**Kick-off: farm drone for granules and spray**

We will build a multirotor drone that spreads fertiliser and seed from a hopper. It also carries spray outlets, used when a liquid tank (a separate project) takes the hopper's place. Our customer is a chain of farm-machinery dealers that serves crop contractors. Their crews work from a van at the field's edge and change the load every few minutes. Their workshops have hand tools only. We plan 30,000 machines a year.

What it must do:

- Carry 50 kg of granules at about 0.75 kg/L. Take-off mass is at most 103 kg, of which 52 kg is the machine with its battery.
- Hover for 6 minutes fully loaded on the customer's pack: 52.2 V, 30 Ah, 12.1 kg, body 298 × 92 mm.
- Bear a 1.5 g pull-up and a 2 g level landing, both at full mass.
- Come down under control after one motor has failed.
- Ready to fly, stand within 3.5 × 3.5 m.
- For the road, fit a load space 1.4 m long, 1.3 m wide and 1.1 m high. One person changes it over without tools, and the machine must know whether everything has locked.
- Be filled from a sack, with the opening no higher than 1 m.
- Weigh its load on board.
- Let a dealer take off any one motor whole, with hand keys.
- Work outdoors from 0 to 40 °C in rain, spray and fertiliser dust.

We are a light-alloy and plastics parts maker with our own hand assembly. Two limits apply. Our moulding shop cannot make a wall thicker than 4.5 mm in one shot. We do not make composites, so those are bought in as plain stock.

The designer's answer:

**What the loads come to**

1. **Flight.** 103 kg at 1.5 g over four lifting points is 103 × 9.81 × 1.5 / 4 = 380 N each.
2. **Landing.** At 2 g each of four feet takes 505 N.
3. **Energy.** The pack holds 52.2 × 30 = 1,566 Wh. Six minutes allow 15.7 kW. I plan on 14 kW in loaded hover, about 268 A.

**Eight rotors inside 3.5 m**

4. **Coaxial pairs on four arms.** Eight separate rotors of 1,372 mm in a ring, with the same gaps, would span 5.2 m. Four single rotors would fit, but one dead motor would leave a corner without lift. Four pairs give about 2.9 × 3.1 m over the blades. The lower front and rear discs come closest, at about 75 mm seen from above.
5. **Direct-drive motors.** I take a hover speed of 1,500 rpm, an estimate. Each motor draws 1.75 kW. With a tenth lost, that is 1,575 W / 157 rad/s = 10 N m, against 11 N m rated. At 1.5 g the need is 15 N m, against 17 peak. No reducer is needed if these estimates hold; at 111 kg hover takes 10.8 N m, so a thrust stand must first show torque and heat at 40 °C.
6. **Rotor bearings.** Two 6903 bearings stand 41 mm apart on a hollow steel spindle. An estimated 36 N m of hub moment in forward flight puts 880 N on each. The lower spindle is longer and carries the spray lance, whose hose and lead run through its 13 mm bore.

**Arms that fold and lock without play**

7. **Tube.** Bought carbon tube, 50 × 1.5 mm. At the mouth of its socket it sees 380 × 0.668 = 254 N m. Over a section modulus of 2,690 mm³ that is 94 MPa, low for wrapped carbon, which bears 300 MPa and more. The same tube in aluminium would add 0.2 kg an arm.
8. **Hinge.** One 10 mm steel pin runs in two bronze bushes between the cheeks of a clevis. The 285 N m at the pin becomes 4.0 kN on each cheek, or 86 MPa of bearing on 4.7 mm of cast aluminium, which yields at about 160 MPa.
9. **Latch.** A plunger pin would lock the arm but keep its clearance: 0.1 mm at the catch is 0.9 mm at the rotor. I use a hook drawn over a catch pin by a lever that passes centre by 2.4 mm. A set screw, adjusted before the lever's pin goes in, takes up the play. A nylon keeper snaps over the lever, and a proximity switch sees the seated hook, so an arm that is only swung out does not count as locked.
10. **Stowing.** The hinge axes lean 8°, so the front arms dip and the rear arms rise as they fold past each other. Forked clips on the beams hold them.

**Blades that our moulds can fill**

11. **Two shots.** A blade stiff enough in torsion is up to 13.5 mm thick, three times our wall limit. I mould a core of a third of the thickness, then the skin over it, both in PA6-GF30.
12. **Root.** A blade of about 0.31 kg with its centre at 293 mm pulls 6.2 kN at 2,500 rpm, 300 above the speed cap. A bronze bush of 16 × 12 mm spreads that to 32 MPa on the nylon. The bolt is held at both ends, by the bell below and a common clamp above.

**A frame around an open payload bay**

13. **Two cast cross frames and two extruded beams.** A closed body would block the change from hopper to tank. Open beams let the payload drop in from above and carry the feed cables inside.
14. **Hopper.** It rests on three 50 kg load cells, and two thumb screws hold it down on the weighed side. The 372 mm spreader disc cannot pass the 316 mm between the beams, so the spreader is clamped on from below.
15. **Spreader.** A stirrer keeps granules moving, a toothed gate opens three outlets through 56°, and the disc's rim runs at 25 m/s (1,300 rpm).
16. **Landing gear.** Two bent loops of 25 × 2 mm aluminium tube. 505 N acting 97 mm from the front knee gives 49 N m, or 64 MPa. Braces tie the loops together.

**How each family is made at 30,000 a year**

- Die casting, A380: frames, clevises, arm roots, latch levers and links, motor bases and bells, blade clamps, controller housings. Walls get draft, and machining is kept to seats, bores, slits and threads.
- Extrusion: beams, motor mounts, controller carriers, saddles. Their shape is constant along one axis.
- Injection moulding: blades, lances and the spreader's housing in filled nylon, shells in ASA, lid in PP. Pod shells are identical halves from one mould.
- Blow moulding, HDPE: the hopper, with its neck and mouth trimmed open.
- Stamping, stainless 304: gate and stirrer, which rub in fertiliser.
- Bought: motor stators and magnets, bearings, carbon tube, load cells, radars, cameras, atomizers, servo, gear motors, battery.

**Power and hoses**

- The pack feeds a power board in the rear frame. Cables inside the left beam feed a distribution board in the front frame.
- Arm leads pass a 25 mm way in the clevis and run inside the tube. Controllers sit beside the arm tube, just inboard of the motors, in finned housings and plug in by bullets.
- Throttle comes twice, on a CAN bus that serves only the rotors and on a pulse line.
- Each motor's feed has its own 100 A fuse on its board; without it a shorted controller would rely on the pack's fuse. At its peak of 17 N m, near 1,960 rpm, a motor draws about 3.9 kW, or 74 A. Like the boards' other components, the fuses aren't drawn.
- 8 mm hoses run from couplings on the beams through the arms to the lances. With the hopper fitted they end dry.

**Order of assembly**

1. Bolt the frames to the beams. Add clevises, clips, battery guides, load cells, bulkheads and boards.
2. Build the landing loops and bolt them under the frames.
3. Bond root, keeper, carrier and mount to each tube. Fit motors and controllers.
4. Pin the arms into the clevises and fit the latches.
5. Lay leads and hoses, then close the pods. Fit blades and lances.
6. Fit nose and tail shells, hopper, spreader, lid and battery.

M4 screws have a nylon patch and go in dry, because liquid thread lock cracks ASA.

**Service.** With the pod shell over its leads off, its three phase plugs pulled, and the blades and their clamp off, a key passes through two ways in the bell, which is turned over each of the four M5 screws in the base. The motor then comes off whole.

**Check against the brief**

- 50 kg of granules: missed for now by weight, see the next line. In volume it needs 67 L. I estimate 75 L in the hopper; to be tested by filling.
- 52 kg machine, 103 kg take-off: missed. The parts as drawn add up to about 58 kg, plus 3 kg of wiring, so take-off is near 111 kg. Until weight comes out, 103 kg leaves 42 kg of load. No cheap cut frees the 9 kg: would 42 kg do, or may lighter parts cost more?
- 6 minutes: 6.7 at the planned mass, with the pack run flat. At 111 kg power rises to about 15.7 kW, which empties the pack in 6.0 minutes and leaves no reserve, so missed today. At 103 kg six minutes take 1,400 of the 1,566 Wh if my 14 kW holds, which a loaded hover must show.
- 1.5 g pull-up: to be tested. Tube and clevis cheeks hold in the sums above, also with the 8% higher loads at 111 kg. The motors then need 16 of their 17 N m, and that only if both rotors of a pair share the lift evenly. All eight together draw about 550 A, but the battery socket is rated at 300 A: its maker and the pack's must allow that peak, or both need a higher rating. The rest of the arm's load path needs a pull test.
- 2 g landing: to be tested by dropping. The leg tube has ample reserve at 64 MPa, or 69 at 111 kg, against a yield of about 240, but its sockets and screws are not covered by that sum.
- One motor failed: to be tested. Its partner would need 2 × 10 = 20 N m and peaks at 17, so the flight controller runs only one rotor of the opposite pair, the one that turns against the partner, and loads the other two pairs. Of the 80 N m in hover, partner and opposite rotor take 14 each and the other four motors 13 each. At 111 kg that is 15 and 14: under the peak, but over the 11 rated, so the machine must land at once.
- 3.5 × 3.5 m: met, about 2.9 × 3.1 m.
- Load space: missed in width. Folded, the machine is about 1.2 m long and 0.9 m high, but the lower rear blades stand out sideways when stowed, to roughly 1.6 m. Without them it would be about 1.1 m wide. The rear arms must fold higher, so that these blades can lie along them; how much has to be laid out.
- No tools: met for folding and unfolding, as keepers, levers and clips work by hand; lever effort, and whether one person manages the change, are to be tested.
- Lock known: missed in part. The switch sees the hook on its catch pin, but not whether the lever has passed centre or the keeper has snapped over it. The crew must look at those until each arm has a second switch, closed only by a shut lever under its keeper.
- Filling height: met, 868 mm at the mouth and 875 over the lid.
- Weighing: met in layout; accuracy to be tested.
- Motor removal: met for the upper motors. At a lower one the lance must come off first, the atomizer's hose be pulled off and its plug be unwired, because hose and lead run through the spindle; to be tested with a dealer's tools.
- 0 to 40 °C, rain and dust: to be tested.
- Walls up to 4.5 mm a shot: missed in several places, among them the parking clips' feet (6 mm), the locking ring's lugs (6.5 mm), the blade core's pips (6 mm), the spreader housing's hub under the deck (5.6 mm) and the drive cover's insert bosses (5.7 mm). All such places must be cored or slimmed.
- Spray outlets: four lances are drawn; their flow is to be tested with the tank.

Trade-offs, and what must still change:

- My estimate puts blade flutter at 3,200 rpm, but only 2,650 when warm and damp, close above the 2,500 that the motors reach at 52.2 V and below the 2,820 that a full pack of 58.8 V allows. The controllers therefore cap speed at 2,200 rpm, which puts flutter 20% higher; 1.5 g takes about 1,910 even at 111 kg. A spin test must prove this and the bond between the two shots.
- The airframe has no stop button, only the pack's switch. The remote control, which isn't in the model, is to have one for when the rotors turn. The tail needs a second that blocks them during filling; its place, its lead and a circuit that shuts off both throttle lines of all eight controllers have to be worked out.
- Changing the hopper for a tank takes hand tools, because two M5 bolts hold the spreader's locking ring and the spreader must come off first.
- The disc clears the ground by 63 mm, which is little on stubble and stays open: the legs must grow, for which the filling height leaves 132 mm, once the buyer has said how high the stubble stands.

The model that follows doesn't have the tail's stop button, the second lock switches or the higher fold of the rear arms yet. I won't release it before these are in and tested, the speed cap, fuses, remote stop and motor-failure control are tested too, the blades have passed their spin test and the 9 kg, the thick walls, the peak current and the ground clearance are settled.

design.py (build123d, millimetres) builds the pieces and their assembly, and ends with product, the parts list, where each made piece names the folder of its shop programs. Its other words: bodies: what moves as one, the first standing still; joins: how the copies of a body hold; joints: a tree, each at 0 in the pose drawn; stops: copies that meet at the end of a range; couples: gears, screws, belts and cables; followers: pushed along until they touch; springs: their two ends; order: each copy with the way it comes from, and how far; show: about six seconds of the product at work; limbs: a latch, tab or flap that bends as part of its piece; carries: the load of its use; yearly: how many are made in a year; spec: the ratings, loads, sizes and flows of such a product; drives: what moves each axis; tools: tool points with their payload; balances: it walks, flies, swims or balances; harnesses: wires and cables with their ends, holds and runs, cut to length. Part 1 of 5:

FILE: design.py
"""Agricultural multirotor drone: four folding arms, eight rotors in coaxial pairs, four spray lances, granule hopper and spreader."""
import math
from collections import defaultdict
from functools import cache

from build123d import *


# Arms. x is forward, y left. Heading from the nose, rise over the floor, rolls about the arm.
FRONT, REAR = "front", "rear"
ARM_ROOT = {FRONT: (288, 236, 502), REAR: (-266, 236, 618)}
ARM_HEADING = {FRONT: 55, REAR: 129.5}
ARM_RISE = {FRONT: 1, REAR: -2.7}
POD_ROLL = {FRONT: 8, REAR: -7}
HINGE_ROLL = -8  # folding, the front arms dip and the rear arms rise
ARM_LENGTH = 750
TUBE_D, TUBE_WALL, TUBE_START, TUBE_PAST = 50, 1.5, 20, 33
BOND = 0.2  # play of a bonded seat
ROOT_COVE, SHUT_OFF = 0.6, 3.5  # mouldings: the radius at the roots of ribs and bosses; the lean where steel shuts on steel
ROTOR_ANGLES = {(FRONT, 1): (95, 62), (FRONT, -1): (47, 70), (REAR, 1): (60, 48), (REAR, -1): (50, 143)}  # upper, lower

# Arm hinge and over-centre latch: x along the arm, y toward the latch
HINGE_AT, HINGE_D, BUSH_D, BUSH_FLANGE, BUSH_LENGTH = (0, -38), 10, 13, 1.5, 14.5
CATCH_AT, CATCH_D = (32, 38), 8
LEVER_AT, LINK_AT, LATCH_PIN_D = (76, 38), (88, 35), 5  # 2.4 mm past centre
LINK_EYE, SPRING_WIRE, SPRING_D, SPRING_TURNS = 18, 0.8, 9, 6.25
ROOT_D, ROOT_LENGTH, KNUCKLE = 58, 82, 62.8
PINCH_AT, SLIT_SAW, SLIT_AT = (68, -35), 63, (74, -51)
LINK_BACK, LINK_WIDTH, LEVER_GAP, LEVER_WIDTH, LEVER_END = 55.2, 24, 31, 38, 182
CLEVIS_SKEW, CLEVIS_STAND, CLEVIS_GAP, CLEVIS_HEIGHT, CLEVIS_WEB, CLEVIS_SEAT = 41, 44, 66, 77, 9, 11
CLEVIS_SCREWS = [(w, h) for w in (-17, 30) for h in (-22, 22)]
CABLE_WAY, CABLE_WAY_D, SWITCH_WAY, SWITCH_WAY_D = (7, 0), 25, (8, 22), 10
SWITCH_AT, SWITCH_GAP, SWITCH_SCREWS, SWITCH_LEAD = (22, 42), 1.2, (0, -10), (-4, -4, 10)  # the arm switch looks at the flank of the seated hook
FOLD = {FRONT: 123, REAR: 133}
LEVER_OPEN = 117.5
STOW_HEADING, STOW_SWING = {FRONT: (-165, -165), REAR: (165, 130)}, 88  # upper, lower

# Motor: z from the face of its mount
MOTOR_FACE, MOTOR_PCD, MOTOR_D, BASE_FLANGE, LEAD_SLOT = 58, 50, 110, 4, 46
STATOR_D, STATOR_BORE, STATOR_Z, STATOR_STACK = 100, 70, 12, 33
BEARING_BORE, BEARING_D, BEARING_WIDTH, BEARING_Z = 17, 30, 7, (28, 69)  # 6903
SPINDLE_BORE, COLLAR_D, COLLAR_Z, SPINDLE_TOP, LANCE_SPINDLE_TOP, LANCE_PEG = 13, 24, (-3, 2), 81, 122, 110
BELL_D, BELL_Z, BELL_TOP, HUB_D, RING_BORE = 109, 53, 56, 36, 105
COVER_D, COVER_TOP, COVER_SCREW = 130, 63, 33
PIVOT_R, PIVOT_D, PIVOT_SEAT, WASHER_T, CLAMP_T, PIVOT_LENGTH = 37, 10, 69, 1, 5.3, 25
PIVOT_SUNK, PIVOT_RIB, WAVE_FITTED = 4.2, 7, 1.2  # the bolt's shoulder in the bell; the rib from boss to hub; the wave washer's height
POST_R, POST_D, POST_SINK = 21, 10, 11.2  # the blade clamp is screwed to two posts beside the hub, flush, by ISO 10642 M5

# Blade: radius, chord, pitch angle, thickness, share of the chord ahead of the pivot line, rise
ROTOR_D, EYE_D, EYE_T = 1372, 36, 12
EYE_BUSH_D, EYE_BUSH_BORE, EYE_BUSH_LEAD = 16, PIVOT_D + 0.03, 0.5  # the bronze bush in the eye runs on the shoulder of an ISO 7379 screw
EYE_BUSH_GROOVE = (15, 2)  # diameter and width of the groove that keys it in the nylon
BLADE_ROWS = [(58, EYE_D - 2, 0, 11.2, 0.5, 0), (85, 35, 4, 13, 0.48, 0), (115, 47, 15, 13.5, 0.43, 0), (160, 72, 20, 12.5, 0.37, 1), (220, 92, 18, 11.4, 0.34, 3),
              (300, 90, 15, 10.4, 0.33, 7), (400, 78, 12, 8.6, 0.33, 13), (500, 65, 10, 6.6, 0.32, 20), (550, 58.5, 9.2, 5.6, 0.31, 24),
              (600, 52, 8.5, 4.6, 0.3, 28), (645, 45.5, 8, 3.7, 0.27, 31.5), (ROTOR_D / 2, 38, 7.5, 2.8, 0.2, 35)]
BLADE_EDGE, BLADE_STEPS = 1.0, [0, 0.08, 0.2, 0.38, 0.6, 0.82, 1]
BLADE_FOIL = [(0, 0, 0), (0.04, 0.42, 0.65), (0.14, 0.75, 1), (0.32, 0.97, 0.88), (0.55, 1, 0.42), (0.8, 0.82, 0.12), (1, 0, 0)]  # along the chord; thickness of the neck, of the aerofoil
# The blade is solid, and moulded in two shots so that neither is too thick: first a core, then the skin over it
CORE_SHARE, CORE_EYE, CORE_WEB, CORE_SLEEVE, CORE_PIP, CORE_PIP_ROWS = 1 / 3, EYE_D - 7, 4.4, EYE_BUSH_D + 5, 6, (2, 4, 5, 6, 7)  # of the blade's thickness; pips hold the core in the second mould
CORE_SPANS = [(0.17, 0.85), (0.12, 0.86), (0.08, 0.8), (0.05, 0.58), (0.04, 0.56), (0.04, 0.56), (0.04, 0.53), (0.05, 0.44), (0.07, 0.36)]  # along the chord, row by row
CORE_STEPS = [0, 0.2, 0.6, 1]
CORE_TAB = (3.6, 2.8)  # width and height of the tab that brings the core's gate out to the free back of the eye
BLADE_SECTIONS = [(row, [s for s, *_ in BLADE_FOIL]) for row in BLADE_ROWS]
CORE_SECTIONS = [(row, [front + (back - front) * step for step in CORE_STEPS]) for row, (front, back) in zip(BLADE_ROWS, CORE_SPANS)]
BLADE_Z, WAVE_Z = PIVOT_SEAT + WASHER_T + EYE_T / 2, PIVOT_SEAT + 2 * WASHER_T + EYE_T
HUB_TOP = WAVE_Z + WAVE_FITTED
BLADE_SWING = 90 + math.degrees(math.acos((HUB_D + EYE_D) / 2 / PIVOT_R))

# Pod: x outward along the arm, z along the rotor axis
MOUNT_LENGTH, MOUNT_WIDTH, MOUNT_PLATE, MOUNT_RING, CROSS_BOLT_X = 66, 80, 8, 57, 23
MOUNT_WINDOW, MOUNT_WINDOW_Z, MOUNT_WINDOW_FLOOR, HOSE_WAY_D = (34, 22, 6), 37, 16, 24
POD_ROWS = [(71, 59), (62, 60.5), (28, 74), (0, 75)]  # height, radius
POD_BULGE, POD_WALL, POD_SCREW = 12, 2, (-25, 50.5)
POD_TIE = (-14, MOUNT_RING / 2 + 0.5, -10)
GLUE_LINE = 0.1
ESC_X, ESC_SIZE, ESC_DEPTH, ESC_FINS, ESC_FIN_HEIGHT, ESC_WALL, ESC_SCREW, ESC_EAR_X = -129, (126, 54), 24, 14, 8, 2, 31, 36
GASKET_T, GASKET_FITTED, LEAD_NOTCH, BULLET_D, BULLET_PITCH, BUS_WAY = 2, 1.6, (47, 19.5), 6.5, 9, (8.7, 7)
CARRIER_FACE = 27.5
LANCE_DROP, LANCE_BACK = {FRONT: 310, REAR: 394}, {FRONT: 86, REAR: 67}
LANCE_TOP, LANCE_NECK_D, LANCE_CAN_D, LANCE_WALL = -154.5, 30, 50, 2
LANCE_SCREWS = {FRONT: [(-22, -197), (-60, -236)], REAR: [(-19, -208), (-55, -296)]}
ATOMIZER_D, ATOMIZER_DISC_D = 44, 76

# Centre frame. A cross frame has its origin on its web at hinge height, with x away from the payload bay.
BAY = {FRONT: 254, REAR: -236}
FRAME_DEPTH, FRAME_TOP, FRAME_BOTTOM, FRAME_WALL, FRAME_END, FRAME_DRAFT = 80, 42, -68, 3, 9, 1.5
BEAM_PAD, BEAM_SEAT = 7, 8.5  # the web where a beam meets it, and under its screws
BEAM_Y, BEAM_SIZE, BEAM_WALL, BEAM_SLOPE, BEAM_FRONT_Z, BEAM_PORT = 169, (22, 64), 2.5, 10, 504, 25
BEAM_FACE, BEAM_FLANK = BEAM_Y + BEAM_SIZE[0] / 2, 4.6
CLIP_X, CLIP_WIDTH, CLIP_DRAFT, CLIP_SCREWS = {FRONT: 100, REAR: -128}, 24, 0.6, (-2, -15)
CLIP_FOOT, CLIP_PRONG, CLIP_LIP, CLIP_COVE = 6, 2.4, 0.9, 1.2
CELL_X, CELL_Z, CELL_SCREWS, CELL_POST, FRONT_CELL_Z, LEDGE_Z = -62, 570, (58, 112), 34, 537, 597
CELL_HOLES = [(x, (sum(CELL_SCREWS) / 2 - x) * math.tan(math.radians(BEAM_SLOPE))) for x in CELL_SCREWS]  # along a beam's top chord
SADDLE_LENGTH, SADDLE_T, SADDLE_EAR, SADDLE_SCREW, PIN_Z = 38, 5, 14, 7, 620
GUIDE_X, GUIDE_Z, GUIDE_SIZE, GUIDE_RAIL, GUIDE_SCREWS = -186, 392, (92, 212), 17, [(-32, 195), (32, 184)]
GUIDE_FOOT, GUIDE_COVE = (22, 20), 1  # the ledge's half width and reach; the radius at the roots of rim and ribs
COUPLING_AT, HOSE_TIE_X, CELL_TIE_X = (-92, 553), -4, {"cell tie": 110, "web tie": 205}
CELL_WAYS, PLUG_WAY_D = {1: (163, -44), -1: (-163, -44), 0: (-146, 25)}, 14  # in the front frame's web
PAYLOAD_AT, RADAR_WAY_AT = (58, 78), (32, 96)  # in the rear frame's floor

# Landing gear. Each loop lies in a leaning plane; heights are along it, from the tube's lowest point.
LEG_D, LEG_WALL, LEG_BEND, LEG_LEAN, TRACK, SHOE_T = 25, 2, 75, 9.5, 458, 2.8
FOOT_X, LEG_RAKE, RAMP = {FRONT: 268, REAR: -364}, {FRONT: 11, REAR: 18}, {FRONT: 31, REAR: 33}
SKID_RISE, SHIN, KNEE_RISE = 89, 70, 123
SOCKET_TILT, SOCKET_LENGTH, SOCKET_SCREW, SOCKET_FLANGE, SOCKET_BOLT, LEG_END = 21.5, 62, 25, 6, 44, 9
BRACE_D, BRACE_WALL, BRACE_Z, BRACE_BOLT, BRACE_FLAT, BRACE_END = 18, 1.5, {FRONT: 279, REAR: 229}, 32, 28, 11
CLAMP_LENGTH, CLAMP_MITRE, CLAMP_WALL, CLAMP_REACH, CLAMP_JAWS, CLAMP_SLIT = 46, 14, 3, 42, 12, 3
HANGER_Y, HANGER_DROP, HANGER_SWING, HANGER_T = -68, 79, 4, 6

# Shells, in their cross frame's coordinates. Corners are the centres of the blends, on the left side.
SHELL_WALL, SHELL_BLEND, SHELL_COVE, SHELL_LUGS = 2.2, 10, 1.1, (32, -54)
EAVE_LEAN, EAVE_TIP = 0.6, 8  # draft of the roof's edge over the cross frame; the length of its steeper tip
LUG_GUSSET = {FRONT: (118, 169.2), REAR: (101, 171)}
NOSE_BACK, NOSE_FACE, COVER_FACE, TAIL_BACK, TAIL_FACE = 37, 215, 258, 0.3, 186
BULKHEAD_X, BULKHEAD_T, BULKHEAD_FLANGE, BULKHEAD_FOOT, TAIL_BULKHEAD_T = NOSE_BACK - 0.3, 2, 3.5, (46, 100), 2
NOSE_CORNERS = [(15, 166, 44), (15, 166, -58), (15, 128, -106), (15, 104, 80), (120, 160, 40), (120, 160, -54), (205, 136, 34), (205, 136, -52), (205, 112, -98), (205, 100, 62)]
HUMP_CORNERS = [(15, 52, 122), (15, 92, 50), (178, 48, 119), (203, 60, 98), (203, 76, 50)]
COVER_CORNERS = [(205, 128, 32), (205, 128, -46), (205, 110, -68), (205, 104, 54), (248, 100, 30), (248, 100, -2), (232, 60, -56), (228, 96, 50)]
NOSE_MOUTH, COVER_BOLT, LAMP_AT = (236, 108, -14), (92, 51), (70, 14)
LAMP_SIZE, LAMP_RIM, RADAR_PLINTH = (58, 30), (6, 2.5), (110, 9, 2)  # the rim's width and height; the plinth's diameter, skirt and height
VISION = {"Upper": (104, 87, NOSE_FACE - 2), "Lower": (196, -91, NOSE_FACE)}  # base line, height, face
RADAR_X, RADAR_D, RADAR_BASE, RADAR_HEIGHT, RADAR_PCD = 135, 96, 25, 128, 32
CAMERA_X, AERIAL_AT = 140, (104, 98)
TAIL_CORNERS = [(-14, 166, 43), (-14, 166, -72), (-14, 70, -108), (100, 162, 40), (100, 162, -66), (100, 64, -102), (146, 140, 6), (150, 140, -42), (176, 70, -8), (176, 70, -52), (136, 70, 39)]
SHOULDER_CORNERS = [(-14, 176, 54), (-14, 166, 85), (-14, 104, 85), (-14, 72, 30), (-14, 150, 25), (122, 156, 81), (122, 108, 81), (140, 150, 12), (140, 84, 12), (134, 153, 68), (134, 104, 68)]
GNSS_AT, SOCKET_X, SOCKET_LEADS, SOCKET_SCREWS, FEED_WAY_D = (46, 135), 28, 24, 54, 26

# Hopper, about the spreader's axis
HOPPER_X, HOPPER_WALL, HOPPER_BLEND, HOPPER_COVES, HOPPER_BEVEL = -52, 2.5, 22, (6, 3), 24
BIN_CORNERS = [(-156, 90, 680), (-62, 131, 680), (262, 131, 680), (-156, 90, 282), (-62, 131, 266), (96, 131, 262), (214, 131, 335), (262, 131, 400), (262, 76, 352), (196, 66, 272),
               (-104, 60, 228), (-64, 32, 200), (-32, 64, 200), (32, 64, 200), (64, 32, 200)]
CROWN_CORNERS = [*((x, y, z) for x, y in ((-51, 172), (-20, 213), (132, 213), (262, 138), (308, 66)) for z in (690, 780)),
                 (-34, 168, 820), (-14, 192, 820), (128, 192, 820), (244, 122, 820), (-51, 118, 622), (-8, 140, 622), (132, 150, 600), (252, 122, 593), (308, 66, 593)]
LEDGE_CORNERS = [*((x, y, LEDGE_Z + 10) for x, y in ((-20, 194), (6, 194), (-20, 110), (70, 110))), (-20, 200, 680), (60, 200, 680), (-20, 110, 680), (124, 110, 680)]  # on the load cells
BATTERY_STEP = (-68, 378)
PIN_SOCKET = (9, 191)  # diameter and y of the floor of the sockets in the ledges, for the thumb screws
MOUTH = [(-46, 176), (-24, 202), (134, 202), (252, 130)]
MOUTH_Z, MOUTH_LIP, LID_SKIRT, LID_BARB = 868, 18, 14, 21.5
NECK_D, NECK_Z, BEAD_D, BEAD_Z, BEAD_HEIGHT, BEAD_FLANK, LOCK_SCREW, LOCK_GAP, LOCK_LUG = 156, 146, 178, 160, 10, 25, 101, 1, 6.5
SIDE_PANELS = [[(60, 437), (183, 451), (183, 520), (60, 540)], [(60, 290), (108, 282), (187, 345), (187, 401), (60, 393)]]
SPOUT_AT, SPOUT_DIP, SPOUT_D, SPOUT_LENGTH = (246, 0, 298), 39.5, 56, 20
SPOUT_BORE, SPOUT_PITCH, SPOUT_RIDGE, SPOUT_WRAP = 52, 6, 0.9, 420  # bore; pitch, height and degrees of the moulded thread

# Spreader: x toward its drive box
SPREADER_TURN = 75
DECK_Z, DECK_T, DRUM_D, GUARD_D, GUARD_Z = 140, 3, 194, 340, (106, 88)
GUARD_RIBS = range(45, 316, 18)
COVE, BOX_COVE = DECK_T / 2, 1.2  # inside corners of housing and ring; of the drive box and its cover
OUTLET, GATE_TRAVEL = (34, 72, 51), 56  # radii, degrees
GEAR_MODULE, GATE_TEETH, PINION_TEETH, GATE_T, GATE_BORE = 2, 80, 26, 2, 54
SERVO_X = GEAR_MODULE * (GATE_TEETH + PINION_TEETH) / 2
TOWER_D, TOWER_TOP, TRAY_D, TRAY_Z, BOX_END, BOX_WIDTH = 46, 206, 62, 104, 172, 100
TRAY_SCREWS = [(92, 36), (92, -36), (-23.5, 0)]
PARTITION_END, CHANNEL_LID, CHANNEL_LID_T = 95, (27.5, 76, 9.5), 2  # the lid: from, to, half width
DISC_D, DISC_Z, DISC_VANES = 372, 66, 6
STIRRER_SPAN, STIRRER_WIDTH, STIRRER_DROP, STIRRER_T, STIRRER_Z = 112, 20, 62, 2, 212

# Boards: length, width, screw holes
BOARD_T, BOARD_STAND, TERMINAL_HEIGHT = 1.6, 11, 9


def four(x, y):
    return [(a * x, b * y) for a in (-1, 1) for b in (-1, 1)]


BOARDS = {"Controller board": (118, 46, [(-54, 18), (-54, -18), (9, 0)]), "Distribution board": (160, 88, four(75, 39) + [(0, 0)]), "Power board": (160, 88, four(75, 39) + [(0, 0)]),
          "Avionics board": (72, 80, four(32, 36)), "Radio board": (30, 80, [(0, 36), (0, -36)]), "Spray board": (48, 72, [(0, 32), (0, -32)]),
          "Weighing board": (48, 72, [(0, 32), (0, -32)]), "Spreader board": (38, 84, [(0, 38), (0, -38)])}
FRAME_BOARDS = {FRONT: {"Distribution board": (0, -13), "Weighing board": (-114, -16), "Spray board": (114, -16)}, REAR: {"Power board": (0, -16)}}
CHASSIS_BOARDS, DAMPER_HEIGHT = {"Avionics board": (-58, 6), "Radio board": (28, 12)}, 8  # place, height of the bosses

# Plugs on the boards: kind, nets from pin 1 on, place, turn. On most boards, plugs with unlike pins differ in series or pin count.
# CAN1 serves only the rotors, CAN2 the sensors and the payload
ARM_PLUGS = {1: ("J3", "J4", "J7", "J9"), -1: ("J5", "J6", "J8", "J10")}  # by the board's side: upper motor, lower motor, signals, lock switch
SENSOR_BUS, TRUNK, PAYLOAD = "+12V GND CAN2_H CAN2_L", "GND CAN1_H CAN1_L CAN2_H CAN2_L", "VPAY GND CAN2_H CAN2_L"
HUB_PLUGS = {ref: plug for k, (s, refs) in enumerate(ARM_PLUGS.items(), 1) for ref, plug in zip(refs, (
    ("XT90", "GND VBAT", (24 * s, -28)), ("XT90", "GND VBAT", (44 * s, -28)),
    ("XH", f"VSPRAY{k} GND SPIN{k}_PWM SPIN{k}_TACH GND CAN1_H CAN1_L UPPER{k}_PWM GND CAN1_H CAN1_L LOWER{k}_PWM", (34 * s, -8)), ("PH", f"VLOCK{k} GND LOCK{k}", (62 * s, 39))))}
PLUGS = {
    "Controller board": {"J1": ("bullet", "VBAT GND", (52.3, -1.5 * BULLET_PITCH)), "J2": ("bullet", "PHASE_A PHASE_B PHASE_C", (52.3, BULLET_PITCH)), "J3": ("GH side", "GND CAN1_H CAN1_L THROTTLE", (10.5, -8.7), 90)},
    "Distribution board": {"J1": ("stud", "VBAT", (61, 25)), "J2": ("stud", "GND", (64, -9)), **HUB_PLUGS, "J11": ("PH", TRUNK, (-66, 14)), "J12": ("PH", "+12VB GND CAN2_H CAN2_L", (20, 39)),
                           "J13": ("PH", "VFLIGHT " + TRUNK, (0, 39)), "J14": ("PH", "VPUMPS GND CAN2_H CAN2_L", (66, -28)), "J15": ("PH", "VSCALES GND CAN2_H CAN2_L", (-66, -28)),
                           "J16": ("PH", "+12VB LAMP_RETURN", (38, 39)), "J17": ("PH", "+12VB LAMP_RETURN", (-38, 39))},
    "Power board": {"J1": ("stud", "VBAT", (-SOCKET_LEADS, 10)), "J2": ("stud", "GND", (SOCKET_LEADS, 10)), **HUB_PLUGS, "J11": ("PH", TRUNK, (66, -10)), "J12": ("PH", SENSOR_BUS, (66, -27)),
                    "J13": ("PH", SENSOR_BUS, (46, 39)), "J14": ("PH", SENSOR_BUS, (-46, 39)), "J15": ("VH", PAYLOAD, (-62, -22), 90), "J16": ("PH", "GND CAN2_H CAN2_L", (0, 9))},
    "Avionics board": {"J1": ("PH", "+12V " + TRUNK, (30, 0), 90), "J2": ("GH", "+5V GND EYE1_TX EYE1_RX", (30, 20), 90), "J3": ("GH", "+5V GND EYE2_TX EYE2_RX", (17, 34)),
                       "J4": ("PH", "+5V GND LINK_TX LINK_RX", (30, -20), 90)},
    "Radio board": {"J1": ("PH", "+5V GND LINK_TX LINK_RX", (-10, -23), 90), "J2": ("GH", "+5V USB_DM USB_DP GND", (-9, 23), 90), "J3": ("U.FL", "ANT1 GND", (9, 16), 90), "J4": ("U.FL", "ANT2 GND", (9, -16), 270)},
    "Spray board": {"J1": ("PH", SENSOR_BUS, (-14, -30)), "J2": ("PH", "GND PUMP1 TACH1 PUMP2 TACH2", (14, -30)),
                    "J3": ("PH", "+12V GND FLOW1 +12V GND FLOW2", (14, -21)), "J4": ("XH", "+12V VALVE1_OUT +12V VALVE2_OUT", (-3, -21))},
    "Weighing board": {"J1": ("XH", SENSOR_BUS, (14, -30)), **{f"J{k + 1}": ("PH", f"+5V GND CELL{k}_P CELL{k}_N", (-15, 11 - 10 * k)) for k in (1, 2, 3)}},
    "Spreader board": {"J1": ("VH side", PAYLOAD, (-10.5, 24), 270), "J2": ("VH side", "VPAY GND DISC_PWM DISC_TACH", (-10.5, 6), 270),
                       "J3": ("PH side", "STIR_A STIR_B +7V4 GND STIR_TACH", (-14, -10), 270), "J4": ("PH side", "+7V4 GND GATE_PWM", (-14, -22), 270)}}


# ---------------------------------------------------------------- features
ADD, CUT, KEEP, APART = Mode.ADD, Mode.SUBTRACT, Mode.INTERSECT, Mode.PRIVATE
PITCH = {3: 0.5, 4: 0.7, 5: 0.8, 6: 1, 8: 1.25}  # ISO 261
CLEAR = {3: 3.4, 4: 4.5, 5: 5.5, 6: 6.6, 8: 8.4}  # ISO 273
FLIP = Rot(180, 0, 0)


def sin(a):
    return math.sin(math.radians(a))


def cos(a):
    return math.cos(math.radians(a))


def tan(a):
    return math.tan(math.radians(a))


def polar(r, a, centre=(0, 0)):
    return centre[0] + r * cos(a), centre[1] + r * sin(a)


def ring_of(d, count, first=0):
    return [polar(d / 2, first + 360 * k / count) for k in range(count)]


def spot(place, *point):
    return (place * Pos(*point)).position


def way(place, *along):
    return spot(place, *along) - place.position


def facing(at, z_dir, x_dir=None):
    return (Plane(origin=at, z_dir=z_dir) if x_dir is None else Plane(at, x_dir, z_dir)).location


def both_sides(points):
    return [*points, *((p[0], -p[1], *p[2:]) for p in reversed(points) if p[1])]


def outline(points, r=0):
    """A polygon with corners of radius r; a third number gives a corner its own."""
    if sum(a[0] * b[1] - a[1] * b[0] for a, b in zip(points, [*points[1:], points[0]])) < 0:
        points = points[::-1]
    corners, edges = [], []
    for k, point in enumerate(points):
        p, radius = Vector(*point[:2]), point[2] if len(point) > 2 else r
        a, b = ((Vector(*points[i % len(points)][:2]) - p).normalized() for i in (k - 1, k + 1))
        half = a.get_angle(b) / 2
        corners.append([p + a * radius / tan(half), p + (a + b).normalized() * radius * (1 / sin(half) - 1), p + b * radius / tan(half)] if radius else [p])
    for before, corner in zip([corners[-1], *corners], corners):
        if (before[-1] - corner[0]).length > 1e-5:
            edges.append(Edge.make_line(before[-1], corner[0]))
        if len(corner) > 1:
            edges.append(Edge.make_three_point_arc(*corner))
    return Face(Wire(edges))


def oblong(u0, u1, v0, v1, r=0):
    return outline([(u0, v0), (u1, v0), (u1, v1), (u0, v1)], r)


def grown(face, by):
    return Face(face.outer_wire().offset_2d(by)) if by else face


def use(shape, mode):
    """Adds or cuts a shape in the piece at hand, or hands it back apart."""
    return shape if mode == APART else add(shape, mode=mode)


def pad(face, z0, z1, draft=0, on=Plane.XY, mode=ADD):
    """Extrudes a face from z0 to z1; with draft it narrows toward z1."""
    solid = extrude(face, abs(z1 - z0), taper=draft, mode=APART).solid()
    return use(on.offset(z0).location * (solid if z1 > z0 else solid.mirror(Plane.XY)), mode)


def blended_pad(face, z0, z1, draft, r, mode=ADD):
    """A pad or pocket whose edges at z1 are rounded."""
    solid = pad(face, z0, z1, draft, mode=APART)
    return use(solid.fillet(r, solid.edges().group_by(Axis.Z)[-(z1 > z0)]), mode)


def edges_at(among, height, axis=Axis.Z):
    """The edges that lie in one plane across an axis."""
    return ShapeList(edge for edge in among if all(abs((edge @ t).dot(axis.direction) - height) < 1e-3 for t in (0, 0.4, 1)))


def pegs(points, d, z0, z1, draft=0, on=Plane.XY, mode=ADD):
    """Round bosses or holes, d across at z0; with draft they narrow toward z1."""
    height, solids = abs(z1 - z0), []
    for u, v in points:
        foot = Plane(on.from_local_coords((u, v, z0)), on.x_dir, on.z_dir * (z1 - z0))
        solids.append(Solid.make_cone(d / 2, d / 2 - height * tan(draft), height, foot) if draft else Solid.make_cylinder(d / 2, height, foot))
    return use(Part(solids), mode)


def peg(d, z0, z1, draft=0, on=Plane.XY, mode=ADD):
    return pegs([(0, 0)], d, z0, z1, draft, on, mode)


def block(x0, x1, y0, y1, z0, z1, r=0, mode=ADD):
    return pad(oblong(x0, x1, y0, y1, r), z0, z1, mode=mode)


def turned(profile, on=Plane.XY, mode=ADD):
    """Revolves a profile of (radius, height) about the plane's normal."""
    return use(on.location * revolve(Plane.XZ * outline(profile), Axis.Z, mode=APART).solid(), mode)


def faceted(corners, blend, mirrored=True, mode=ADD):
    """A body of flat facets with blended edges, round the given corners."""
    points = sorted({(x, side * y, z) for x, y, z in corners for side in ((1, -1) if mirrored else (1,))})
    return use(ConvexPolyhedron(points, mode=APART).solid().offset_3d([], blend), mode)


def wells(points, seat, top, inside, d, on=Plane.XY, floor=2.5, cove=0):
    """Screw wells that reach from a shell's skin down to a seat."""
    add(pegs(points, 2 * d + 4.6, seat, top, -1, on, APART) & inside)
    if cove:
        fillet(edges(Select.NEW), cove)
    pegs(points, 2 * d + 1, seat + floor, top, -1, on, CUT)
    pegs(points, d + 0.6, seat, seat + floor, 0, on, CUT)


def plain(at, along, d, depth, **more):
    return {"at": tuple(Vector(at)), "along": tuple(Vector(along).normalized()), "d": d, "depth": depth, **more}


def tapped(at, along, size, depth):
    return plain(at, along, round(size - PITCH[size] + 0.01, 1), depth + 3 * PITCH[size], tap=size, tap_depth=depth)


def reamed(at, along, d, depth):
    return plain(at, along, round(d - 0.3, 1), depth, ream=d)


def drill(holes):
    """Drilled holes with their points; threads at the major diameter."""
    tools = []
    for hole in holes:
        r, depth = hole.get("ream", hole["d"]) / 2, hole["depth"]
        mouth = [(hole["tap"] / 2, -1), (hole["tap"] / 2, hole["tap_depth"]), (r, hole["tap_depth"])] if "tap" in hole else [(r, -1)]
        if "countersink" in hole:
            sink = hole["countersink"] / 2
            mouth = [(sink, -1), (sink, 0), (mouth[0][0], sink - mouth[0][0]), *mouth[1:]]
        tools.append(turned([(0, -1), *mouth, (r, depth), (0, depth + 0.3 * hole["d"])], Plane(hole["at"], z_dir=hole["along"]), APART))
    add(tools, mode=CUT)


def teeth(count, numbers, first=0, backlash=0.3):
    """Points along involute teeth of 20 degrees."""
    pitch_r = GEAR_MODULE * count / 2
    base, root, tip = pitch_r * cos(20), pitch_r - 1.25 * GEAR_MODULE, pitch_r + GEAR_MODULE

    def roll(r):
        angle = math.acos(min(base / r, 1))
        return math.tan(angle) - angle

    flank = [(r, math.degrees((math.pi * GEAR_MODULE / 2 - backlash / 2) / 2 / pitch_r + roll(pitch_r) - roll(r))) for r in (root + (tip - root) * k / 4 for k in range(5))]
    return [polar(r, first + 360 * n / count + side * half) for n in numbers for side in (-1, 1) for r, half in flank[::-side]]


# ---------------------------------------------------------------- places
def frame_place(end):
    return Pos(BAY[end], 0, ARM_ROOT[end][2]) * Rot(0, 0, 0 if end == FRONT else 180)


def arm_place(end, side):
    x, y, z = ARM_ROOT[end]
    return Pos(x, side * y, z) * Rot(0, 0, side * ARM_HEADING[end]) * Rot(0, -ARM_RISE[end], 0)


def turned_over(end, side):
    """All four hinges are alike; two lie the other way up."""
    return (end == FRONT) == (side > 0)


def hinge_place(end, side):
    return arm_place(end, side) * Rot(side * HINGE_ROLL + 180 * turned_over(end, side), 0, 0)


def pod_place(end, side):
    return arm_place(end, side) * Pos(ARM_LENGTH, 0, 0) * Rot(side * POD_ROLL[end], 0, 0)


CLEVIS = facing(polar(-CLEVIS_STAND, -CLEVIS_SKEW), polar(1, -CLEVIS_SKEW), polar(1, 90 - CLEVIS_SKEW))
CLEVIS_HINGE, CLEVIS_CATCH = (spot(CLEVIS.inverse(), *at, 0) for at in (HINGE_AT, CATCH_AT))
BEAM_LENGTH = (BAY[FRONT] - BAY[REAR]) / cos(BEAM_SLOPE)
SPREADER = Pos(HOPPER_X, 0, 0) * Rot(0, 0, SPREADER_TURN)
SPOUT = Plane(SPOUT_AT, (0, 1, 0), (cos(SPOUT_DIP), 0, -sin(SPOUT_DIP)))


def clevis_seat(end):
    """The seat at the +y end of a cross frame, in that frame's coordinates."""
    return frame_place(end).inverse() * hinge_place(end, 1 if end == FRONT else -1) * CLEVIS


def frame_end_y(end, x, z):
    seat = Plane(clevis_seat(end))
    return seat.origin.Y - (seat.z_dir.X * (x - seat.origin.X) + seat.z_dir.Z * (z - seat.origin.Z)) / seat.z_dir.Y


def shell_lugs(end):
    return [(side * round(frame_end_y(end, FRAME_DEPTH, z) - 5), z) for z in SHELL_LUGS for side in (1, -1)]


def beam_z(x):
    return BEAM_FRONT_Z + (BAY[FRONT] - x) * tan(BEAM_SLOPE)


def beam_place(side):
    x = (BAY[FRONT] + BAY[REAR]) / 2
    return Pos(x, side * BEAM_Y, beam_z(x)) * Rot(0, BEAM_SLOPE, 0)


def saddle_place(side):
    return Pos(CELL_X, side * (BEAM_FACE + 14), CELL_Z) * Rot(0, 0, 90 - 90 * side)


def beam_screws(end):
    """Seats of the screws that go through a cross frame into the beams' ports."""
    out = 1 if end == FRONT else -1
    return [beam_place(side) * facing((out * (BEAM_LENGTH / 2 + BEAM_SEAT) - z * tan(BEAM_SLOPE), 0, z), (out, 0, 0)) for side in (1, -1) for z in (BEAM_PORT, -BEAM_PORT)]


def loop_place(side):
    """A landing loop is drawn in its own x-y plane."""
    return Pos(0, side * TRACK / 2, LEG_D / 2 + SHOE_T + 1.5) * Rot(90 + side * LEG_LEAN, 0, 0)


def leg_down(end):
    return Vector(sin(LEG_RAKE[end]) * (1 if end == FRONT else -1), -cos(LEG_RAKE[end]))


def floor_slope(end):
    """The slope of a cross frame's floor at which one leg socket serves all four legs."""
    leg = way(loop_place(1), *leg_down(end))
    return math.degrees(math.acos(cos(SOCKET_TILT) / math.hypot(leg.X, leg.Z)) - math.atan(abs(leg.X / leg.Z)))


def frame_floor(end):
    return Plane(frame_place(end) * Pos(0, 0, FRAME_BOTTOM) * Rot(0, floor_slope(end), 0) * FLIP)


def floor_seat(at):
    return frame_floor(REAR).location * Pos(*at)


@cache
def loop_corners():
    """From the rear socket's seat, round both feet, to the front socket's seat."""
    def foot(end, down, up):
        return Vector(polar(LEG_BEND / cos((down + up) / 2), (up - down) / 2 - 90, (FOOT_X[end], LEG_BEND)))

    def climb(start, angle, height):
        return Vector(start.X + (height - start.Y) / tan(angle), height)

    def seat(end, start):
        floor = Plane(loop_place(1).inverse() * frame_floor(end).location)
        return start + leg_down(end) * ((floor.origin - start).dot(floor.z_dir) / leg_down(end).dot(floor.z_dir))

    heel, toe = foot(REAR, 90 + LEG_RAKE[REAR], RAMP[REAR]), foot(FRONT, RAMP[FRONT], SHIN)
    knee = climb(toe, SHIN, KNEE_RISE)
    return [seat(REAR, heel), heel, climb(heel, RAMP[REAR], SKID_RISE), climb(toe, -RAMP[FRONT], SKID_RISE), toe, knee, seat(FRONT, knee)]


def socket_place(end, side):
    top, down = spot(loop_place(side), *loop_corners()[-(end == FRONT)]), way(loop_place(side), *leg_down(end))
    normal = frame_floor(end).z_dir
    return facing(top, down, normal - down * normal.dot(down))


def brace_clamp_place(end, side):
    leg = Plane(socket_place(end, side))
    inward = (Vector(0, -side, 0) + leg.z_dir * (side * leg.z_dir.Y)).normalized()
    return facing(leg.origin + leg.z_dir * ((BRACE_Z[end] - leg.origin.Z - BRACE_BOLT * inward.Z) / leg.z_dir.Z), leg.z_dir, inward)


def brace_place(end):
    """Behind the jaws of its clamps, so that their slits stay free to close."""
    clamp = brace_clamp_place(end, 1)
    bolt = spot(clamp, BRACE_BOLT, CLAMP_JAWS / 2 + BRACE_WALL, 0)
    return facing((bolt.X, 0, bolt.Z), (0, 1, 0), way(clamp, 0, 1, 0))


def on_facet(a, b, x, y, up=1):
    """A place on the flat roof (up = 1) or floor (up = -1) of a shell that runs from corner a to corner b."""
    slope = math.degrees(math.atan2(a[2] - b[2], b[0] - a[0]))
    return Pos(a[0], y, a[2]) * Rot(0, slope, 0) * Pos(x - a[0], 0, up * SHELL_BLEND) * Rot(90 - 90 * up, 0, 0)


RADAR_SEAT = on_facet(HUMP_CORNERS[0], HUMP_CORNERS[2], RADAR_X, 0)
CAMERA_SEAT = on_facet(NOSE_CORNERS[2], NOSE_CORNERS[8], CAMERA_X, 0, -1)
AERIAL_SEATS = [on_facet(NOSE_CORNERS[2], NOSE_CORNERS[8], AERIAL_AT[0], side * AERIAL_AT[1], -1) for side in (1, -1)]
GNSS_SEATS = [on_facet(SHOULDER_CORNERS[1], SHOULDER_CORNERS[5], GNSS_AT[0], side * GNSS_AT[1]) for side in (1, -1)]
FRAME_ROOF = Pos(0, 0, FRAME_TOP) * Rot(0, -FRAME_DRAFT, 0)
SOCKET_SEAT, BULKHEAD_SEATS = FRAME_ROOF * Pos(SOCKET_X, 0, 0), [FRAME_ROOF * Pos(BULKHEAD_FOOT[0], side * BULKHEAD_FOOT[1]) for side in (1, -1)]
CHASSIS = RADAR_SEAT * Pos(0, 0, -SHELL_WALL) * FLIP
MOTOR_SCREWS, RADAR_SCREWS = ring_of(MOTOR_PCD, 4, 45), ring_of(RADAR_PCD, 3, 60)
UP, DOWN = (0, 0, 1), (0, 0, -1)


# ---------------------------------------------------------------- centre frame
def frame_trough(end, wall, end_wall, blend, mode=ADD):
    inset, corners = wall + blend, []
    for x in (inset, FRAME_DEPTH + 10):
        for z in (FRAME_TOP + x * tan(FRAME_DRAFT) - inset / cos(FRAME_DRAFT), FRAME_BOTTOM - x * tan(floor_slope(end)) + inset / cos(floor_slope(end))):
            corners.append((x, frame_end_y(end, x, z) - (end_wall + blend) / Plane(clevis_seat(end)).z_dir.Y, z))
    return faceted(corners, blend, mode=mode)


def frame_board_screws(end):
    return [(y + u, z + v) for name, (y, z) in FRAME_BOARDS[end].items() for u, v in BOARDS[name][2]]


def leg_screws(end):
    return [socket_place(end, side) * Rot(0, SOCKET_TILT, 0) * Pos(0, y, 0) for side in (1, -1) for y in (SOCKET_SCREW, -SOCKET_SCREW)]


@cache
def frame_casting(end):
    local = frame_place(end).inverse()
    floor = Plane(local * frame_floor(end).location)
    with BuildPart() as frame:
        frame_trough(end, 0, 0, 4)
        frame_trough(end, FRAME_WALL, FRAME_END, 2, CUT)
        inner = min(abs(screw.position.Y) for screw in leg_screws(end))
        for side in (1, -1):  # pads over the leg sockets
            faceted([tuple(floor.from_local_coords((x, side * y, -z))) for x, past, top in ((-3, 5.5, 6.5), (90, 4, 5)) for y, fall in ((inner - past, 0), (200, 1.8 if x < 0 else 1)) for z in (2.2, top - fall)], 1.5, False)
        for y, z in shell_lugs(end):
            pegs([(y, z)], 8, FRAME_DEPTH, 2, -0.55, Plane.YZ)
        for y in (-86, 86):  # ribs
            pad(oblong(y - 1.6, y + 1.6, FRAME_BOTTOM - 5, FRAME_TOP + 2), 2, 16, 1.2, Plane.YZ)
        pegs(frame_board_screws(end), 7, BOARD_STAND, 2, -2, Plane.YZ)
        for screw in beam_screws(end):
            seat = Plane(local * screw)
            add(pegs([(seat.origin.Y, seat.origin.Z)], 14, 2, BEAM_SEAT + 4, 3, Plane.YZ, APART).split(seat, Keep.BOTTOM))
        if end == FRONT:
            cell_bosses = [(-x, FRONT_CELL_Z - ARM_ROOT[end][2]) for x in CELL_SCREWS]
            pegs(cell_bosses, 12, 2, 10, 2, Plane.YZ)
            pegs(cell_bosses, 4.4, 10, 0, 2, Plane.YZ, CUT)
            for y in (BULKHEAD_FOOT[1], -BULKHEAD_FOOT[1]):  # ribs for the threads of the bulkhead
                pad(oblong(y - 5, y + 5, FRAME_TOP - 5.8, FRAME_TOP + 1, 1.5), 2, BULKHEAD_FOOT[0] + 6, 1, Plane.YZ)
            pegs(CELL_WAYS.values(), PLUG_WAY_D, 0, FRAME_WALL + 0.5, -1, Plane.YZ, CUT)
        else:
            for y in (SOCKET_SCREWS, -SOCKET_SCREWS):  # ribs for the threads of the battery socket
                pad(oblong(y - 5, y + 5, FRAME_TOP - 5.8, FRAME_TOP, 1.5), 2, SOCKET_X + 6, 1, Plane.YZ)
        z = beam_z(BAY[end]) - ARM_ROOT[end][2]
        for side in (1, -1):  # pads for the beams, with the cable ways into them
            y = side * BEAM_Y
            pad(outline([(y + side * u, z + v) for u, v in ((-12, -36), (8, -36), (40, -8), (40, 39), (-12, 39))], 4), FRAME_WALL - 1, BEAM_PAD, 8, Plane.YZ)
            pad(oblong(y - 8.5, y + 8.5, z - 15, z + 15, 7), BEAM_PAD + 0.5, -1, 8, Plane.YZ, CUT)
        frame_trough(end, 0, 0, 4, KEEP)
        split(bisect_by=Plane.YZ.offset(FRAME_DEPTH), keep=Keep.BOTTOM)
    return frame.part


def frame_holes(end):
    local, seat, holes = frame_place(end).inverse(), clevis_seat(end), []
    for side in (1, -1):
        def at(w, h):
            return [(v.X, side * v.Y, v.Z) for v in (spot(seat, w, h, 0), way(seat, *DOWN))]
        holes += [tapped(*at(w, h), 8, FRAME_END + 2.5) for w, h in CLEVIS_SCREWS]
        holes += [plain(*at(*CABLE_WAY), CABLE_WAY_D, FRAME_END + 1), plain(*at(SWITCH_WAY[0], -SWITCH_WAY[1]), SWITCH_WAY_D, 12)]
    holes += [tapped((local * screw).position, way(local * screw, *DOWN), 6, 12) for screw in leg_screws(end)]
    holes += [plain((local * screw).position, way(local * screw, *DOWN), CLEAR[6], BEAM_SEAT + 2) for screw in beam_screws(end)]
    holes += [tapped((FRAME_DEPTH, y, z), (-1, 0, 0), 4, 8.1) for y, z in shell_lugs(end)]
    holes += [tapped((BOARD_STAND, y, z), (-1, 0, 0), 3, 7.2) for y, z in frame_board_screws(end)]
    if end == FRONT:
        holes += [tapped(seat.position, way(seat, *DOWN), 4, 8) for seat in BULKHEAD_SEATS]
        return holes + [tapped((0, -x, FRONT_CELL_Z - ARM_ROOT[end][2]), (1, 0, 0), 6, 12) for x in CELL_SCREWS]
    holes += [plain((local * seat).position, way(local * seat, *DOWN), d, 4) for seat, d in ((floor_seat(PAYLOAD_AT), 12.5), (floor_seat(RADAR_WAY_AT), PLUG_WAY_D))]
    down = way(SOCKET_SEAT, *DOWN)
    return holes + [plain(SOCKET_SEAT.position, down, 12, 4), *(hole for side in (1, -1) for hole in (
        plain(spot(SOCKET_SEAT, 0, side * SOCKET_LEADS, 0), down, FEED_WAY_D, 4), tapped(spot(SOCKET_SEAT, 0, side * SOCKET_SCREWS, 0), down, 4, 8)))]


def machined(blank, holes):
    with BuildPart() as piece:
        add(blank)
        drill(holes)
    return piece.part


def make_front_frame():
    return machined(frame_casting(FRONT), frame_holes(FRONT))


def make_rear_frame():
    return machined(frame_casting(REAR), frame_holes(REAR))


def beam_section():
    """A hollow for the feed cables between two screw ports; the screws M4 end inside its flanks, and the load cells are screwed to its solid top chord."""
    w, h = BEAM_SIZE[0] / 2, BEAM_SIZE[1] / 2
    with BuildSketch() as section:
        RectangleRounded(2 * w, 2 * h, 3)
        RectangleRounded(2 * (w - BEAM_WALL), 2 * (h - BEAM_WALL), 1, mode=CUT)
        for side in (1, -1):
            add(outline(both_sides([(side * (w - BEAM_FLANK), 14.5), (side * (w - 1), 17.5)])))
        add(outline([(-4.8, 1 - h), (-4.8, 4.8 - BEAM_PORT, 4.7), (4.8, 4.8 - BEAM_PORT, 4.7), (4.8, 1 - h)]))
        add(oblong(1 - w, w - 1, BEAM_PORT - 4.8, h - 1))
        with Locations((0, BEAM_PORT), (0, -BEAM_PORT)):
            Circle(2.5, mode=CUT)
    return section.face()


def clip_place(end, side):
    """x out from the beam, y toward the fork, z along the folded arm; and the fork, which opens toward where the arm comes from."""
    folded = hinge_place(end, side) * Pos(*HINGE_AT) * Rot(0, 0, -FOLD[end]) * Pos(-HINGE_AT[0], -HINGE_AT[1])
    along = way(folded, 1, 0, 0)
    centre = folded.position + along * ((CLIP_X[end] - folded.position.X) / along.X)
    place = facing((centre.X, side * BEAM_FACE, centre.Z), Vector(along.X, 0, along.Z) * side, (0, side, 0))
    offset, opening = round(abs(centre.Z - beam_z(centre.X))) - 8, way(place.inverse() * folded, 0, 1, 0)
    askew = math.degrees(math.asin(abs(along.Y)))
    reach = abs(centre.Y) - BEAM_FACE - CLIP_WIDTH / 2 * (tan(askew) - tan(CLIP_DRAFT))
    return place * Pos(0, -offset, 0), Pos(reach, offset) * Rot(0, 0, math.degrees(math.atan2(opening.Y, opening.X)))


def beam_holes():
    local = beam_place(1).inverse()
    points = [spot(clip_place(end, 1)[0], 0, v, 0) for end in (FRONT, REAR) for v in CLIP_SCREWS]
    points += [(x, BEAM_FACE, z) for x, z in (*((GUIDE_X + u, GUIDE_Z + v) for u, v in GUIDE_SCREWS), COUPLING_AT)]
    ports = [tapped((out * BEAM_LENGTH / 2 - z * tan(BEAM_SLOPE), 0, z), (-out, 0, 0), 6, 17) for out in (1, -1) for z in (BEAM_PORT, -BEAM_PORT)]
    cells = [tapped(spot(local, CELL_X + x, BEAM_FACE, CELL_Z + z), (0, -1, 0), 6, BEAM_SIZE[0] + 2) for x, z in CELL_HOLES]
    return ports + cells + [tapped(spot(local, *point), (0, -1, 0), 4, BEAM_SIZE[0] + 2) for point in points]

def make_side_beam():
    with BuildPart() as beam:
        pad(beam_section(), -BEAM_LENGTH, BEAM_LENGTH, on=Plane.YZ)
        for out in (1, -1):
            split(bisect_by=Plane((out * BEAM_LENGTH / 2, 0, 0), z_dir=(out * cos(BEAM_SLOPE), 0, out * sin(BEAM_SLOPE))), keep=Keep.BOTTOM)
        drill(beam_holes())
    return beam.part


def parking_clip(end):
    """A fork on a stalk. Its prongs spring over the folded arm, and their lips keep it in."""
    fork, r, half = clip_place(end, 1)[1], TUBE_D / 2 + 0.05, CLIP_WIDTH / 2
    back = r + CLIP_PRONG

    def on_fork(*points):
        return [(*tuple(spot(fork, u, v))[:2], radius) for u, v, radius in points]

    prong = [(-8, -back, 4), (4, -back, 6), (11, -back + CLIP_LIP, 3), (26, -back - 3, 0.8), (26, -r - 3, 0.8), (11, -r + CLIP_LIP + 0.1, 4), (4, -r, 4), (-r, -r, r - 0.2)]
    shape = outline([(0, -22, 1), (CLIP_FOOT, -22, 1), (CLIP_FOOT, 5, 1.5), (44, 5, 20), *on_fork((-20, -r - 12, 10), *prong, *((u, -v, k) for u, v, k in prong[::-1]), (-r - 10, r + 11, 14), (-r - 14, -8, 12)), (30, 24, 12), (0, 24, 1)])
    pocket = outline([(2.6, 7.6, 1), (43, 7.6, 20), *on_fork((-21, -r - 9, 8), (-11.8, -r - 2.2, 0.6), (-13, r + 1.5, 0.6), (-r - 7, r + 7.2, 11), (-r - 11, -9.5, 14)), (31, 20.8, 14), (2.6, 20.8, 1)])
    pocket = (pocket - fork * Face(Wire.make_circle(back))).face()
    pocket = grown(grown(pocket, -CLIP_COVE - 0.3), CLIP_COVE + 0.3)
    with BuildPart() as clip:
        for side in (1, -1):
            pad(shape, 0, side * half, CLIP_DRAFT)
            blended_pad(pocket, side * half, side * 1.5, 1, CLIP_COVE, CUT)
        pegs([(y, 0) for y in CLIP_SCREWS], CLEAR[4], -1, CLIP_FOOT + 0.5, on=Plane.YZ, mode=CUT)
    return clip.part


def make_front_parking_clip():
    return parking_clip(FRONT)


def make_rear_parking_clip():
    return parking_clip(REAR)


def make_battery_guide():
    w, h = GUIDE_SIZE[0] / 2, GUIDE_SIZE[1]
    with BuildPart() as guide:
        pad(oblong(-w, w, 0, h, 6), 0, 7, 1)
        pad(oblong(-GUIDE_FOOT[0] + 0.5, GUIDE_FOOT[0] - 0.5, -1, 1), 0, 6.8, 1)
        pad(oblong(-w + 2.5, w - 2.5, 2.5, h - 2.5, 4), 7, 2.5, 1, mode=CUT)
        pad(oblong(1 - GUIDE_FOOT[0], GUIDE_FOOT[0] - 1, -1, 4), 7, 2.5, 1, mode=CUT)
        pad(oblong(-GUIDE_FOOT[0], GUIDE_FOOT[0], -4, 0.2, 1), 0, GUIDE_FOOT[1], 0.9)  # the ledge that the pack stands on
        for u in (GUIDE_RAIL, -GUIDE_RAIL):  # rails, in the grooves of the pack
            pad(oblong(u - 1.5, u + 1.5, -2, h - 1, 1), 2.5, 16, 1)
        pad(outline([(2.8, 16), (20.24, 16), (20.11, 8.8)]), -GUIDE_FOOT[0], GUIDE_FOOT[0], on=Plane.YZ, mode=CUT)  # notches for its latches
        for v in range(20, 170, 36):
            pad(oblong(-w + 1, w - 1, v + 4, v + 5.8), 2.5, 6.5, 1)
        screws = [(side * u, v) for u, v in GUIDE_SCREWS for side in (1, -1)]
        pegs(screws, 9, 2.5, 4, 3)
        fillet(edges_at(guide.edges(), 2.5), GUIDE_COVE)
        pegs(screws, CLEAR[4], 0, 4, mode=CUT)
    return guide.part


SADDLE_HOLES = [*(plain((x, SADDLE_T, 0), (0, -1, 0), CLEAR[5], SADDLE_T + 1) for x in (SADDLE_SCREW, -SADDLE_SCREW)), tapped((0, SADDLE_EAR + SADDLE_T + 1, PIN_Z - CELL_Z), (0, -1, 0), 6, SADDLE_T + 3)]


def saddle_section():
    """A leg on the load cell's free end, a shelf under the hopper's ledge, and an ear beside it."""
    shelf, top, outer = LEDGE_Z - CELL_Z, PIN_Z - CELL_Z + 10, SADDLE_EAR + SADDLE_T + 1
    return outline([(0, -9), (SADDLE_T, -9), (SADDLE_T, shelf - SADDLE_T, 3), (outer, shelf - SADDLE_T, 4), (outer, top), (SADDLE_EAR + 3, top), (SADDLE_EAR, top - 5), (SADDLE_EAR, shelf, 2),
                    (-12, shelf), (-12, shelf - SADDLE_T), (0, shelf - SADDLE_T, 3)], 0.8)


def make_hopper_saddle():
    with BuildPart() as saddle:
        pad(saddle_section(), -SADDLE_LENGTH / 2, SADDLE_LENGTH / 2, on=Plane.YZ)
        drill(SADDLE_HOLES)
    return saddle.part


# ---------------------------------------------------------------- landing gear
def loop_points():
    rear, *middle, front = loop_corners()
    return [rear + leg_down(REAR) * LEG_END, *middle, front + leg_down(FRONT) * LEG_END]


def leg_bolt(end, side):
    return socket_place(end, side) * facing((0, 0, SOCKET_BOLT), (1, 0, 0))


def loop_holes(side):
    bolts = [loop_place(side).inverse() * leg_bolt(end, side) for end in (FRONT, REAR)]
    return [plain(spot(bolt, 0, 0, LEG_D / 2), way(bolt, *DOWN), CLEAR[5], LEG_D + 2) for bolt in bolts]


def landing_loop(side):
    points = loop_points()
    with BuildPart() as loop:
        with BuildLine() as path:
            FilletPolyline(*points, radius=LEG_BEND)
        with BuildSketch(Plane(points[0], (0, 0, 1), leg_down(REAR))):
            Circle(LEG_D / 2)
            Circle(LEG_D / 2 - LEG_WALL, mode=CUT)
        sweep(path=path.wire())
        drill(loop_holes(side))
    return loop.part


def make_left_landing_loop():
    return landing_loop(1)


def make_right_landing_loop():
    return landing_loop(-1)


SOCKET_FACE = Plane(Rot(0, SOCKET_TILT, 0))
SOCKET_HOLES = [plain((17, 0, SOCKET_BOLT), (-1, 0, 0), CLEAR[5], 36),
                *(plain(SOCKET_FACE.from_local_coords((0, y, 0)), SOCKET_FACE.z_dir, CLEAR[6], SOCKET_FLANGE + 1) for y in (SOCKET_SCREW, -SOCKET_SCREW))]


def leg_socket_casting():
    with BuildPart() as socket:
        pad(outline(both_sides([(-19, 12), (-7, 34), (7, 34), (19, 12)]), 7), -10, 18, 0.6)
        split(bisect_by=SOCKET_FACE.offset(SOCKET_FLANGE), keep=Keep.BOTTOM)
        peg(31.5, SOCKET_LENGTH, -10, -1)
        pad(oblong(-17.1, 17.1, -6, 6, 2), -10, SOCKET_BOLT + 8, 0.75)
        split(bisect_by=SOCKET_FACE)
        peg(LEG_D + 0.1, LEG_END, SOCKET_LENGTH, -0.6, mode=CUT)
        peg(LEG_D - 3, LEG_END, -10, -3, mode=CUT)
    return socket.part


def make_leg_socket():
    return machined(leg_socket_casting(), SOCKET_HOLES)


def brace_half(end):
    return round(spot(brace_clamp_place(end, 1), BRACE_BOLT, 0, 0).Y + BRACE_END, 1)


def hanger_place():
    brace = brace_place(REAR).position
    return facing((brace.X, HANGER_Y, brace.Z), (0, 1, 0), (sin(HANGER_SWING), 0, cos(HANGER_SWING))) * Pos(-HANGER_DROP, 0, 0)


def brace_holes(end):
    holes = [plain((BRACE_WALL, 0, side * (brace_half(end) - BRACE_END)), (-1, 0, 0), CLEAR[5], 5) for side in (1, -1)]
    if end == REAR:
        hanger = brace_place(end).inverse() * hanger_place()
        top, down = spot(hanger, HANGER_DROP + BRACE_D / 2, 0, -8), way(hanger, -1, 0, 0)
        holes += [plain(top, down, 7.5, 5), plain(top, down, CLEAR[4], BRACE_D + 2)]  # the head passes the upper wall, and clamps the lower
    return holes


def brace(end):
    """A tube with both ends pressed flat."""
    half, width = brace_half(end), math.pi * (BRACE_D - BRACE_WALL) / 2 + BRACE_WALL
    flat, full = half - BRACE_FLAT, half - BRACE_FLAT - 1.2 * BRACE_D
    with BuildPart() as tube:
        for wall, mode in ((0, ADD), (BRACE_WALL, CUT)):
            r, t, w = BRACE_D / 2 - wall, max(BRACE_WALL - wall, 0.05), width / 2 - wall
            peg(2 * r, 0, full, mode=mode)
            loft([Pos(0, 0, full) * oblong(-r, r, -r, r, r - 0.01), Pos(0, 0, flat) * oblong(-t, t, -w, w, t - 0.01)], ruled=True, mode=mode)
        block(-BRACE_WALL, BRACE_WALL, -width / 2, width / 2, flat, half, BRACE_WALL - 0.01)
        mirror(about=Plane.XY)
        drill(brace_holes(end))
    return tube.part


def make_front_brace():
    return brace(FRONT)


def make_rear_brace():
    return brace(REAR)


BRACE_CLAMP_HOLES = [plain((BRACE_BOLT, CLAMP_JAWS / 2, 0), (0, -1, 0), CLEAR[5], CLAMP_JAWS + 2)]


def brace_clamp_section():
    """As extruded: a bridge closes the jaws, and is milled off."""
    with BuildSketch() as section:
        Circle(LEG_D / 2 + CLAMP_WALL)
        add(oblong(0, CLAMP_REACH + CLAMP_WALL, -CLAMP_JAWS / 2, CLAMP_JAWS / 2, 1))
        fillet(section.vertices().filter_by_position(Axis.X, 10, 20), 6)
        Circle(LEG_D / 2, mode=CUT)
        add(oblong(0, CLAMP_REACH + 1, -CLAMP_SLIT / 2, CLAMP_SLIT / 2), mode=CUT)
    return section.face()


def make_brace_clamp():
    with BuildPart() as clamp:
        pad(brace_clamp_section(), -CLAMP_LENGTH, CLAMP_LENGTH)
        for side in (1, -1):
            split(bisect_by=Plane((0, 0, side * CLAMP_LENGTH / 2), z_dir=(sin(CLAMP_MITRE), 0, side * cos(CLAMP_MITRE))), keep=Keep.BOTTOM)
        split(bisect_by=Plane.YZ.offset(CLAMP_REACH), keep=Keep.BOTTOM)
        drill(BRACE_CLAMP_HOLES)
    return clamp.part


def round_bend(r, start, stop, mode=ADD):
    """A round section carried along the bend of a foot, between two angles."""
    axis = Axis((0, LEG_BEND, 0), UP)
    return revolve(Face(Wire.make_circle(r, Plane.YZ)).rotate(axis, start), axis, stop - start, mode=mode)


def make_foot():
    with BuildPart() as foot:
        round_bend(LEG_D / 2 + SHOE_T, -15, 15)
        for start in (-13, 9):
            round_bend(LEG_D / 2 + SHOE_T + 1.5, start, start + 4)
        round_bend(LEG_D / 2 + SHOE_T + 1.5, -2, 2)
        round_bend(LEG_D / 2, -20, 20, CUT)
        block(-30, 30, 0, 30, -2, 2, mode=CUT)
    return foot.part


HANGER_HOLES = [tapped((HANGER_DROP - BRACE_D / 2, 0, -8), (-1, 0, 0), 4, 13.5), *(plain((x, y, 0), DOWN, CLEAR[4], HANGER_T + 2) for x, y in RADAR_SCREWS)]


def radar_hanger_casting():
    with BuildPart() as hanger:
        peg(46, 0, -HANGER_T, 2)
        pad(oblong(0, HANGER_DROP, -11, 11), 0, -4, 2)
        pegs([(HANGER_DROP, 0)], 26, 0, -16, 1.5)
        pad(oblong(HANGER_DROP - 29, HANGER_DROP, -3.7, 3.7, 1.5), 0, -14, 1.5)
        pad(oblong(20, HANGER_DROP - 20, -1.8, 1.8, 1), 0, -11, 2)
        pegs([(HANGER_DROP, 0)], BRACE_D, 0, -16, -0.6, mode=CUT)
        pad(oblong(HANGER_DROP - 1, HANGER_DROP + 20, -20, 20), -16, 0, 1.5, mode=CUT)
        peg(16, 0, -HANGER_T, -3, mode=CUT)
    return hanger.part
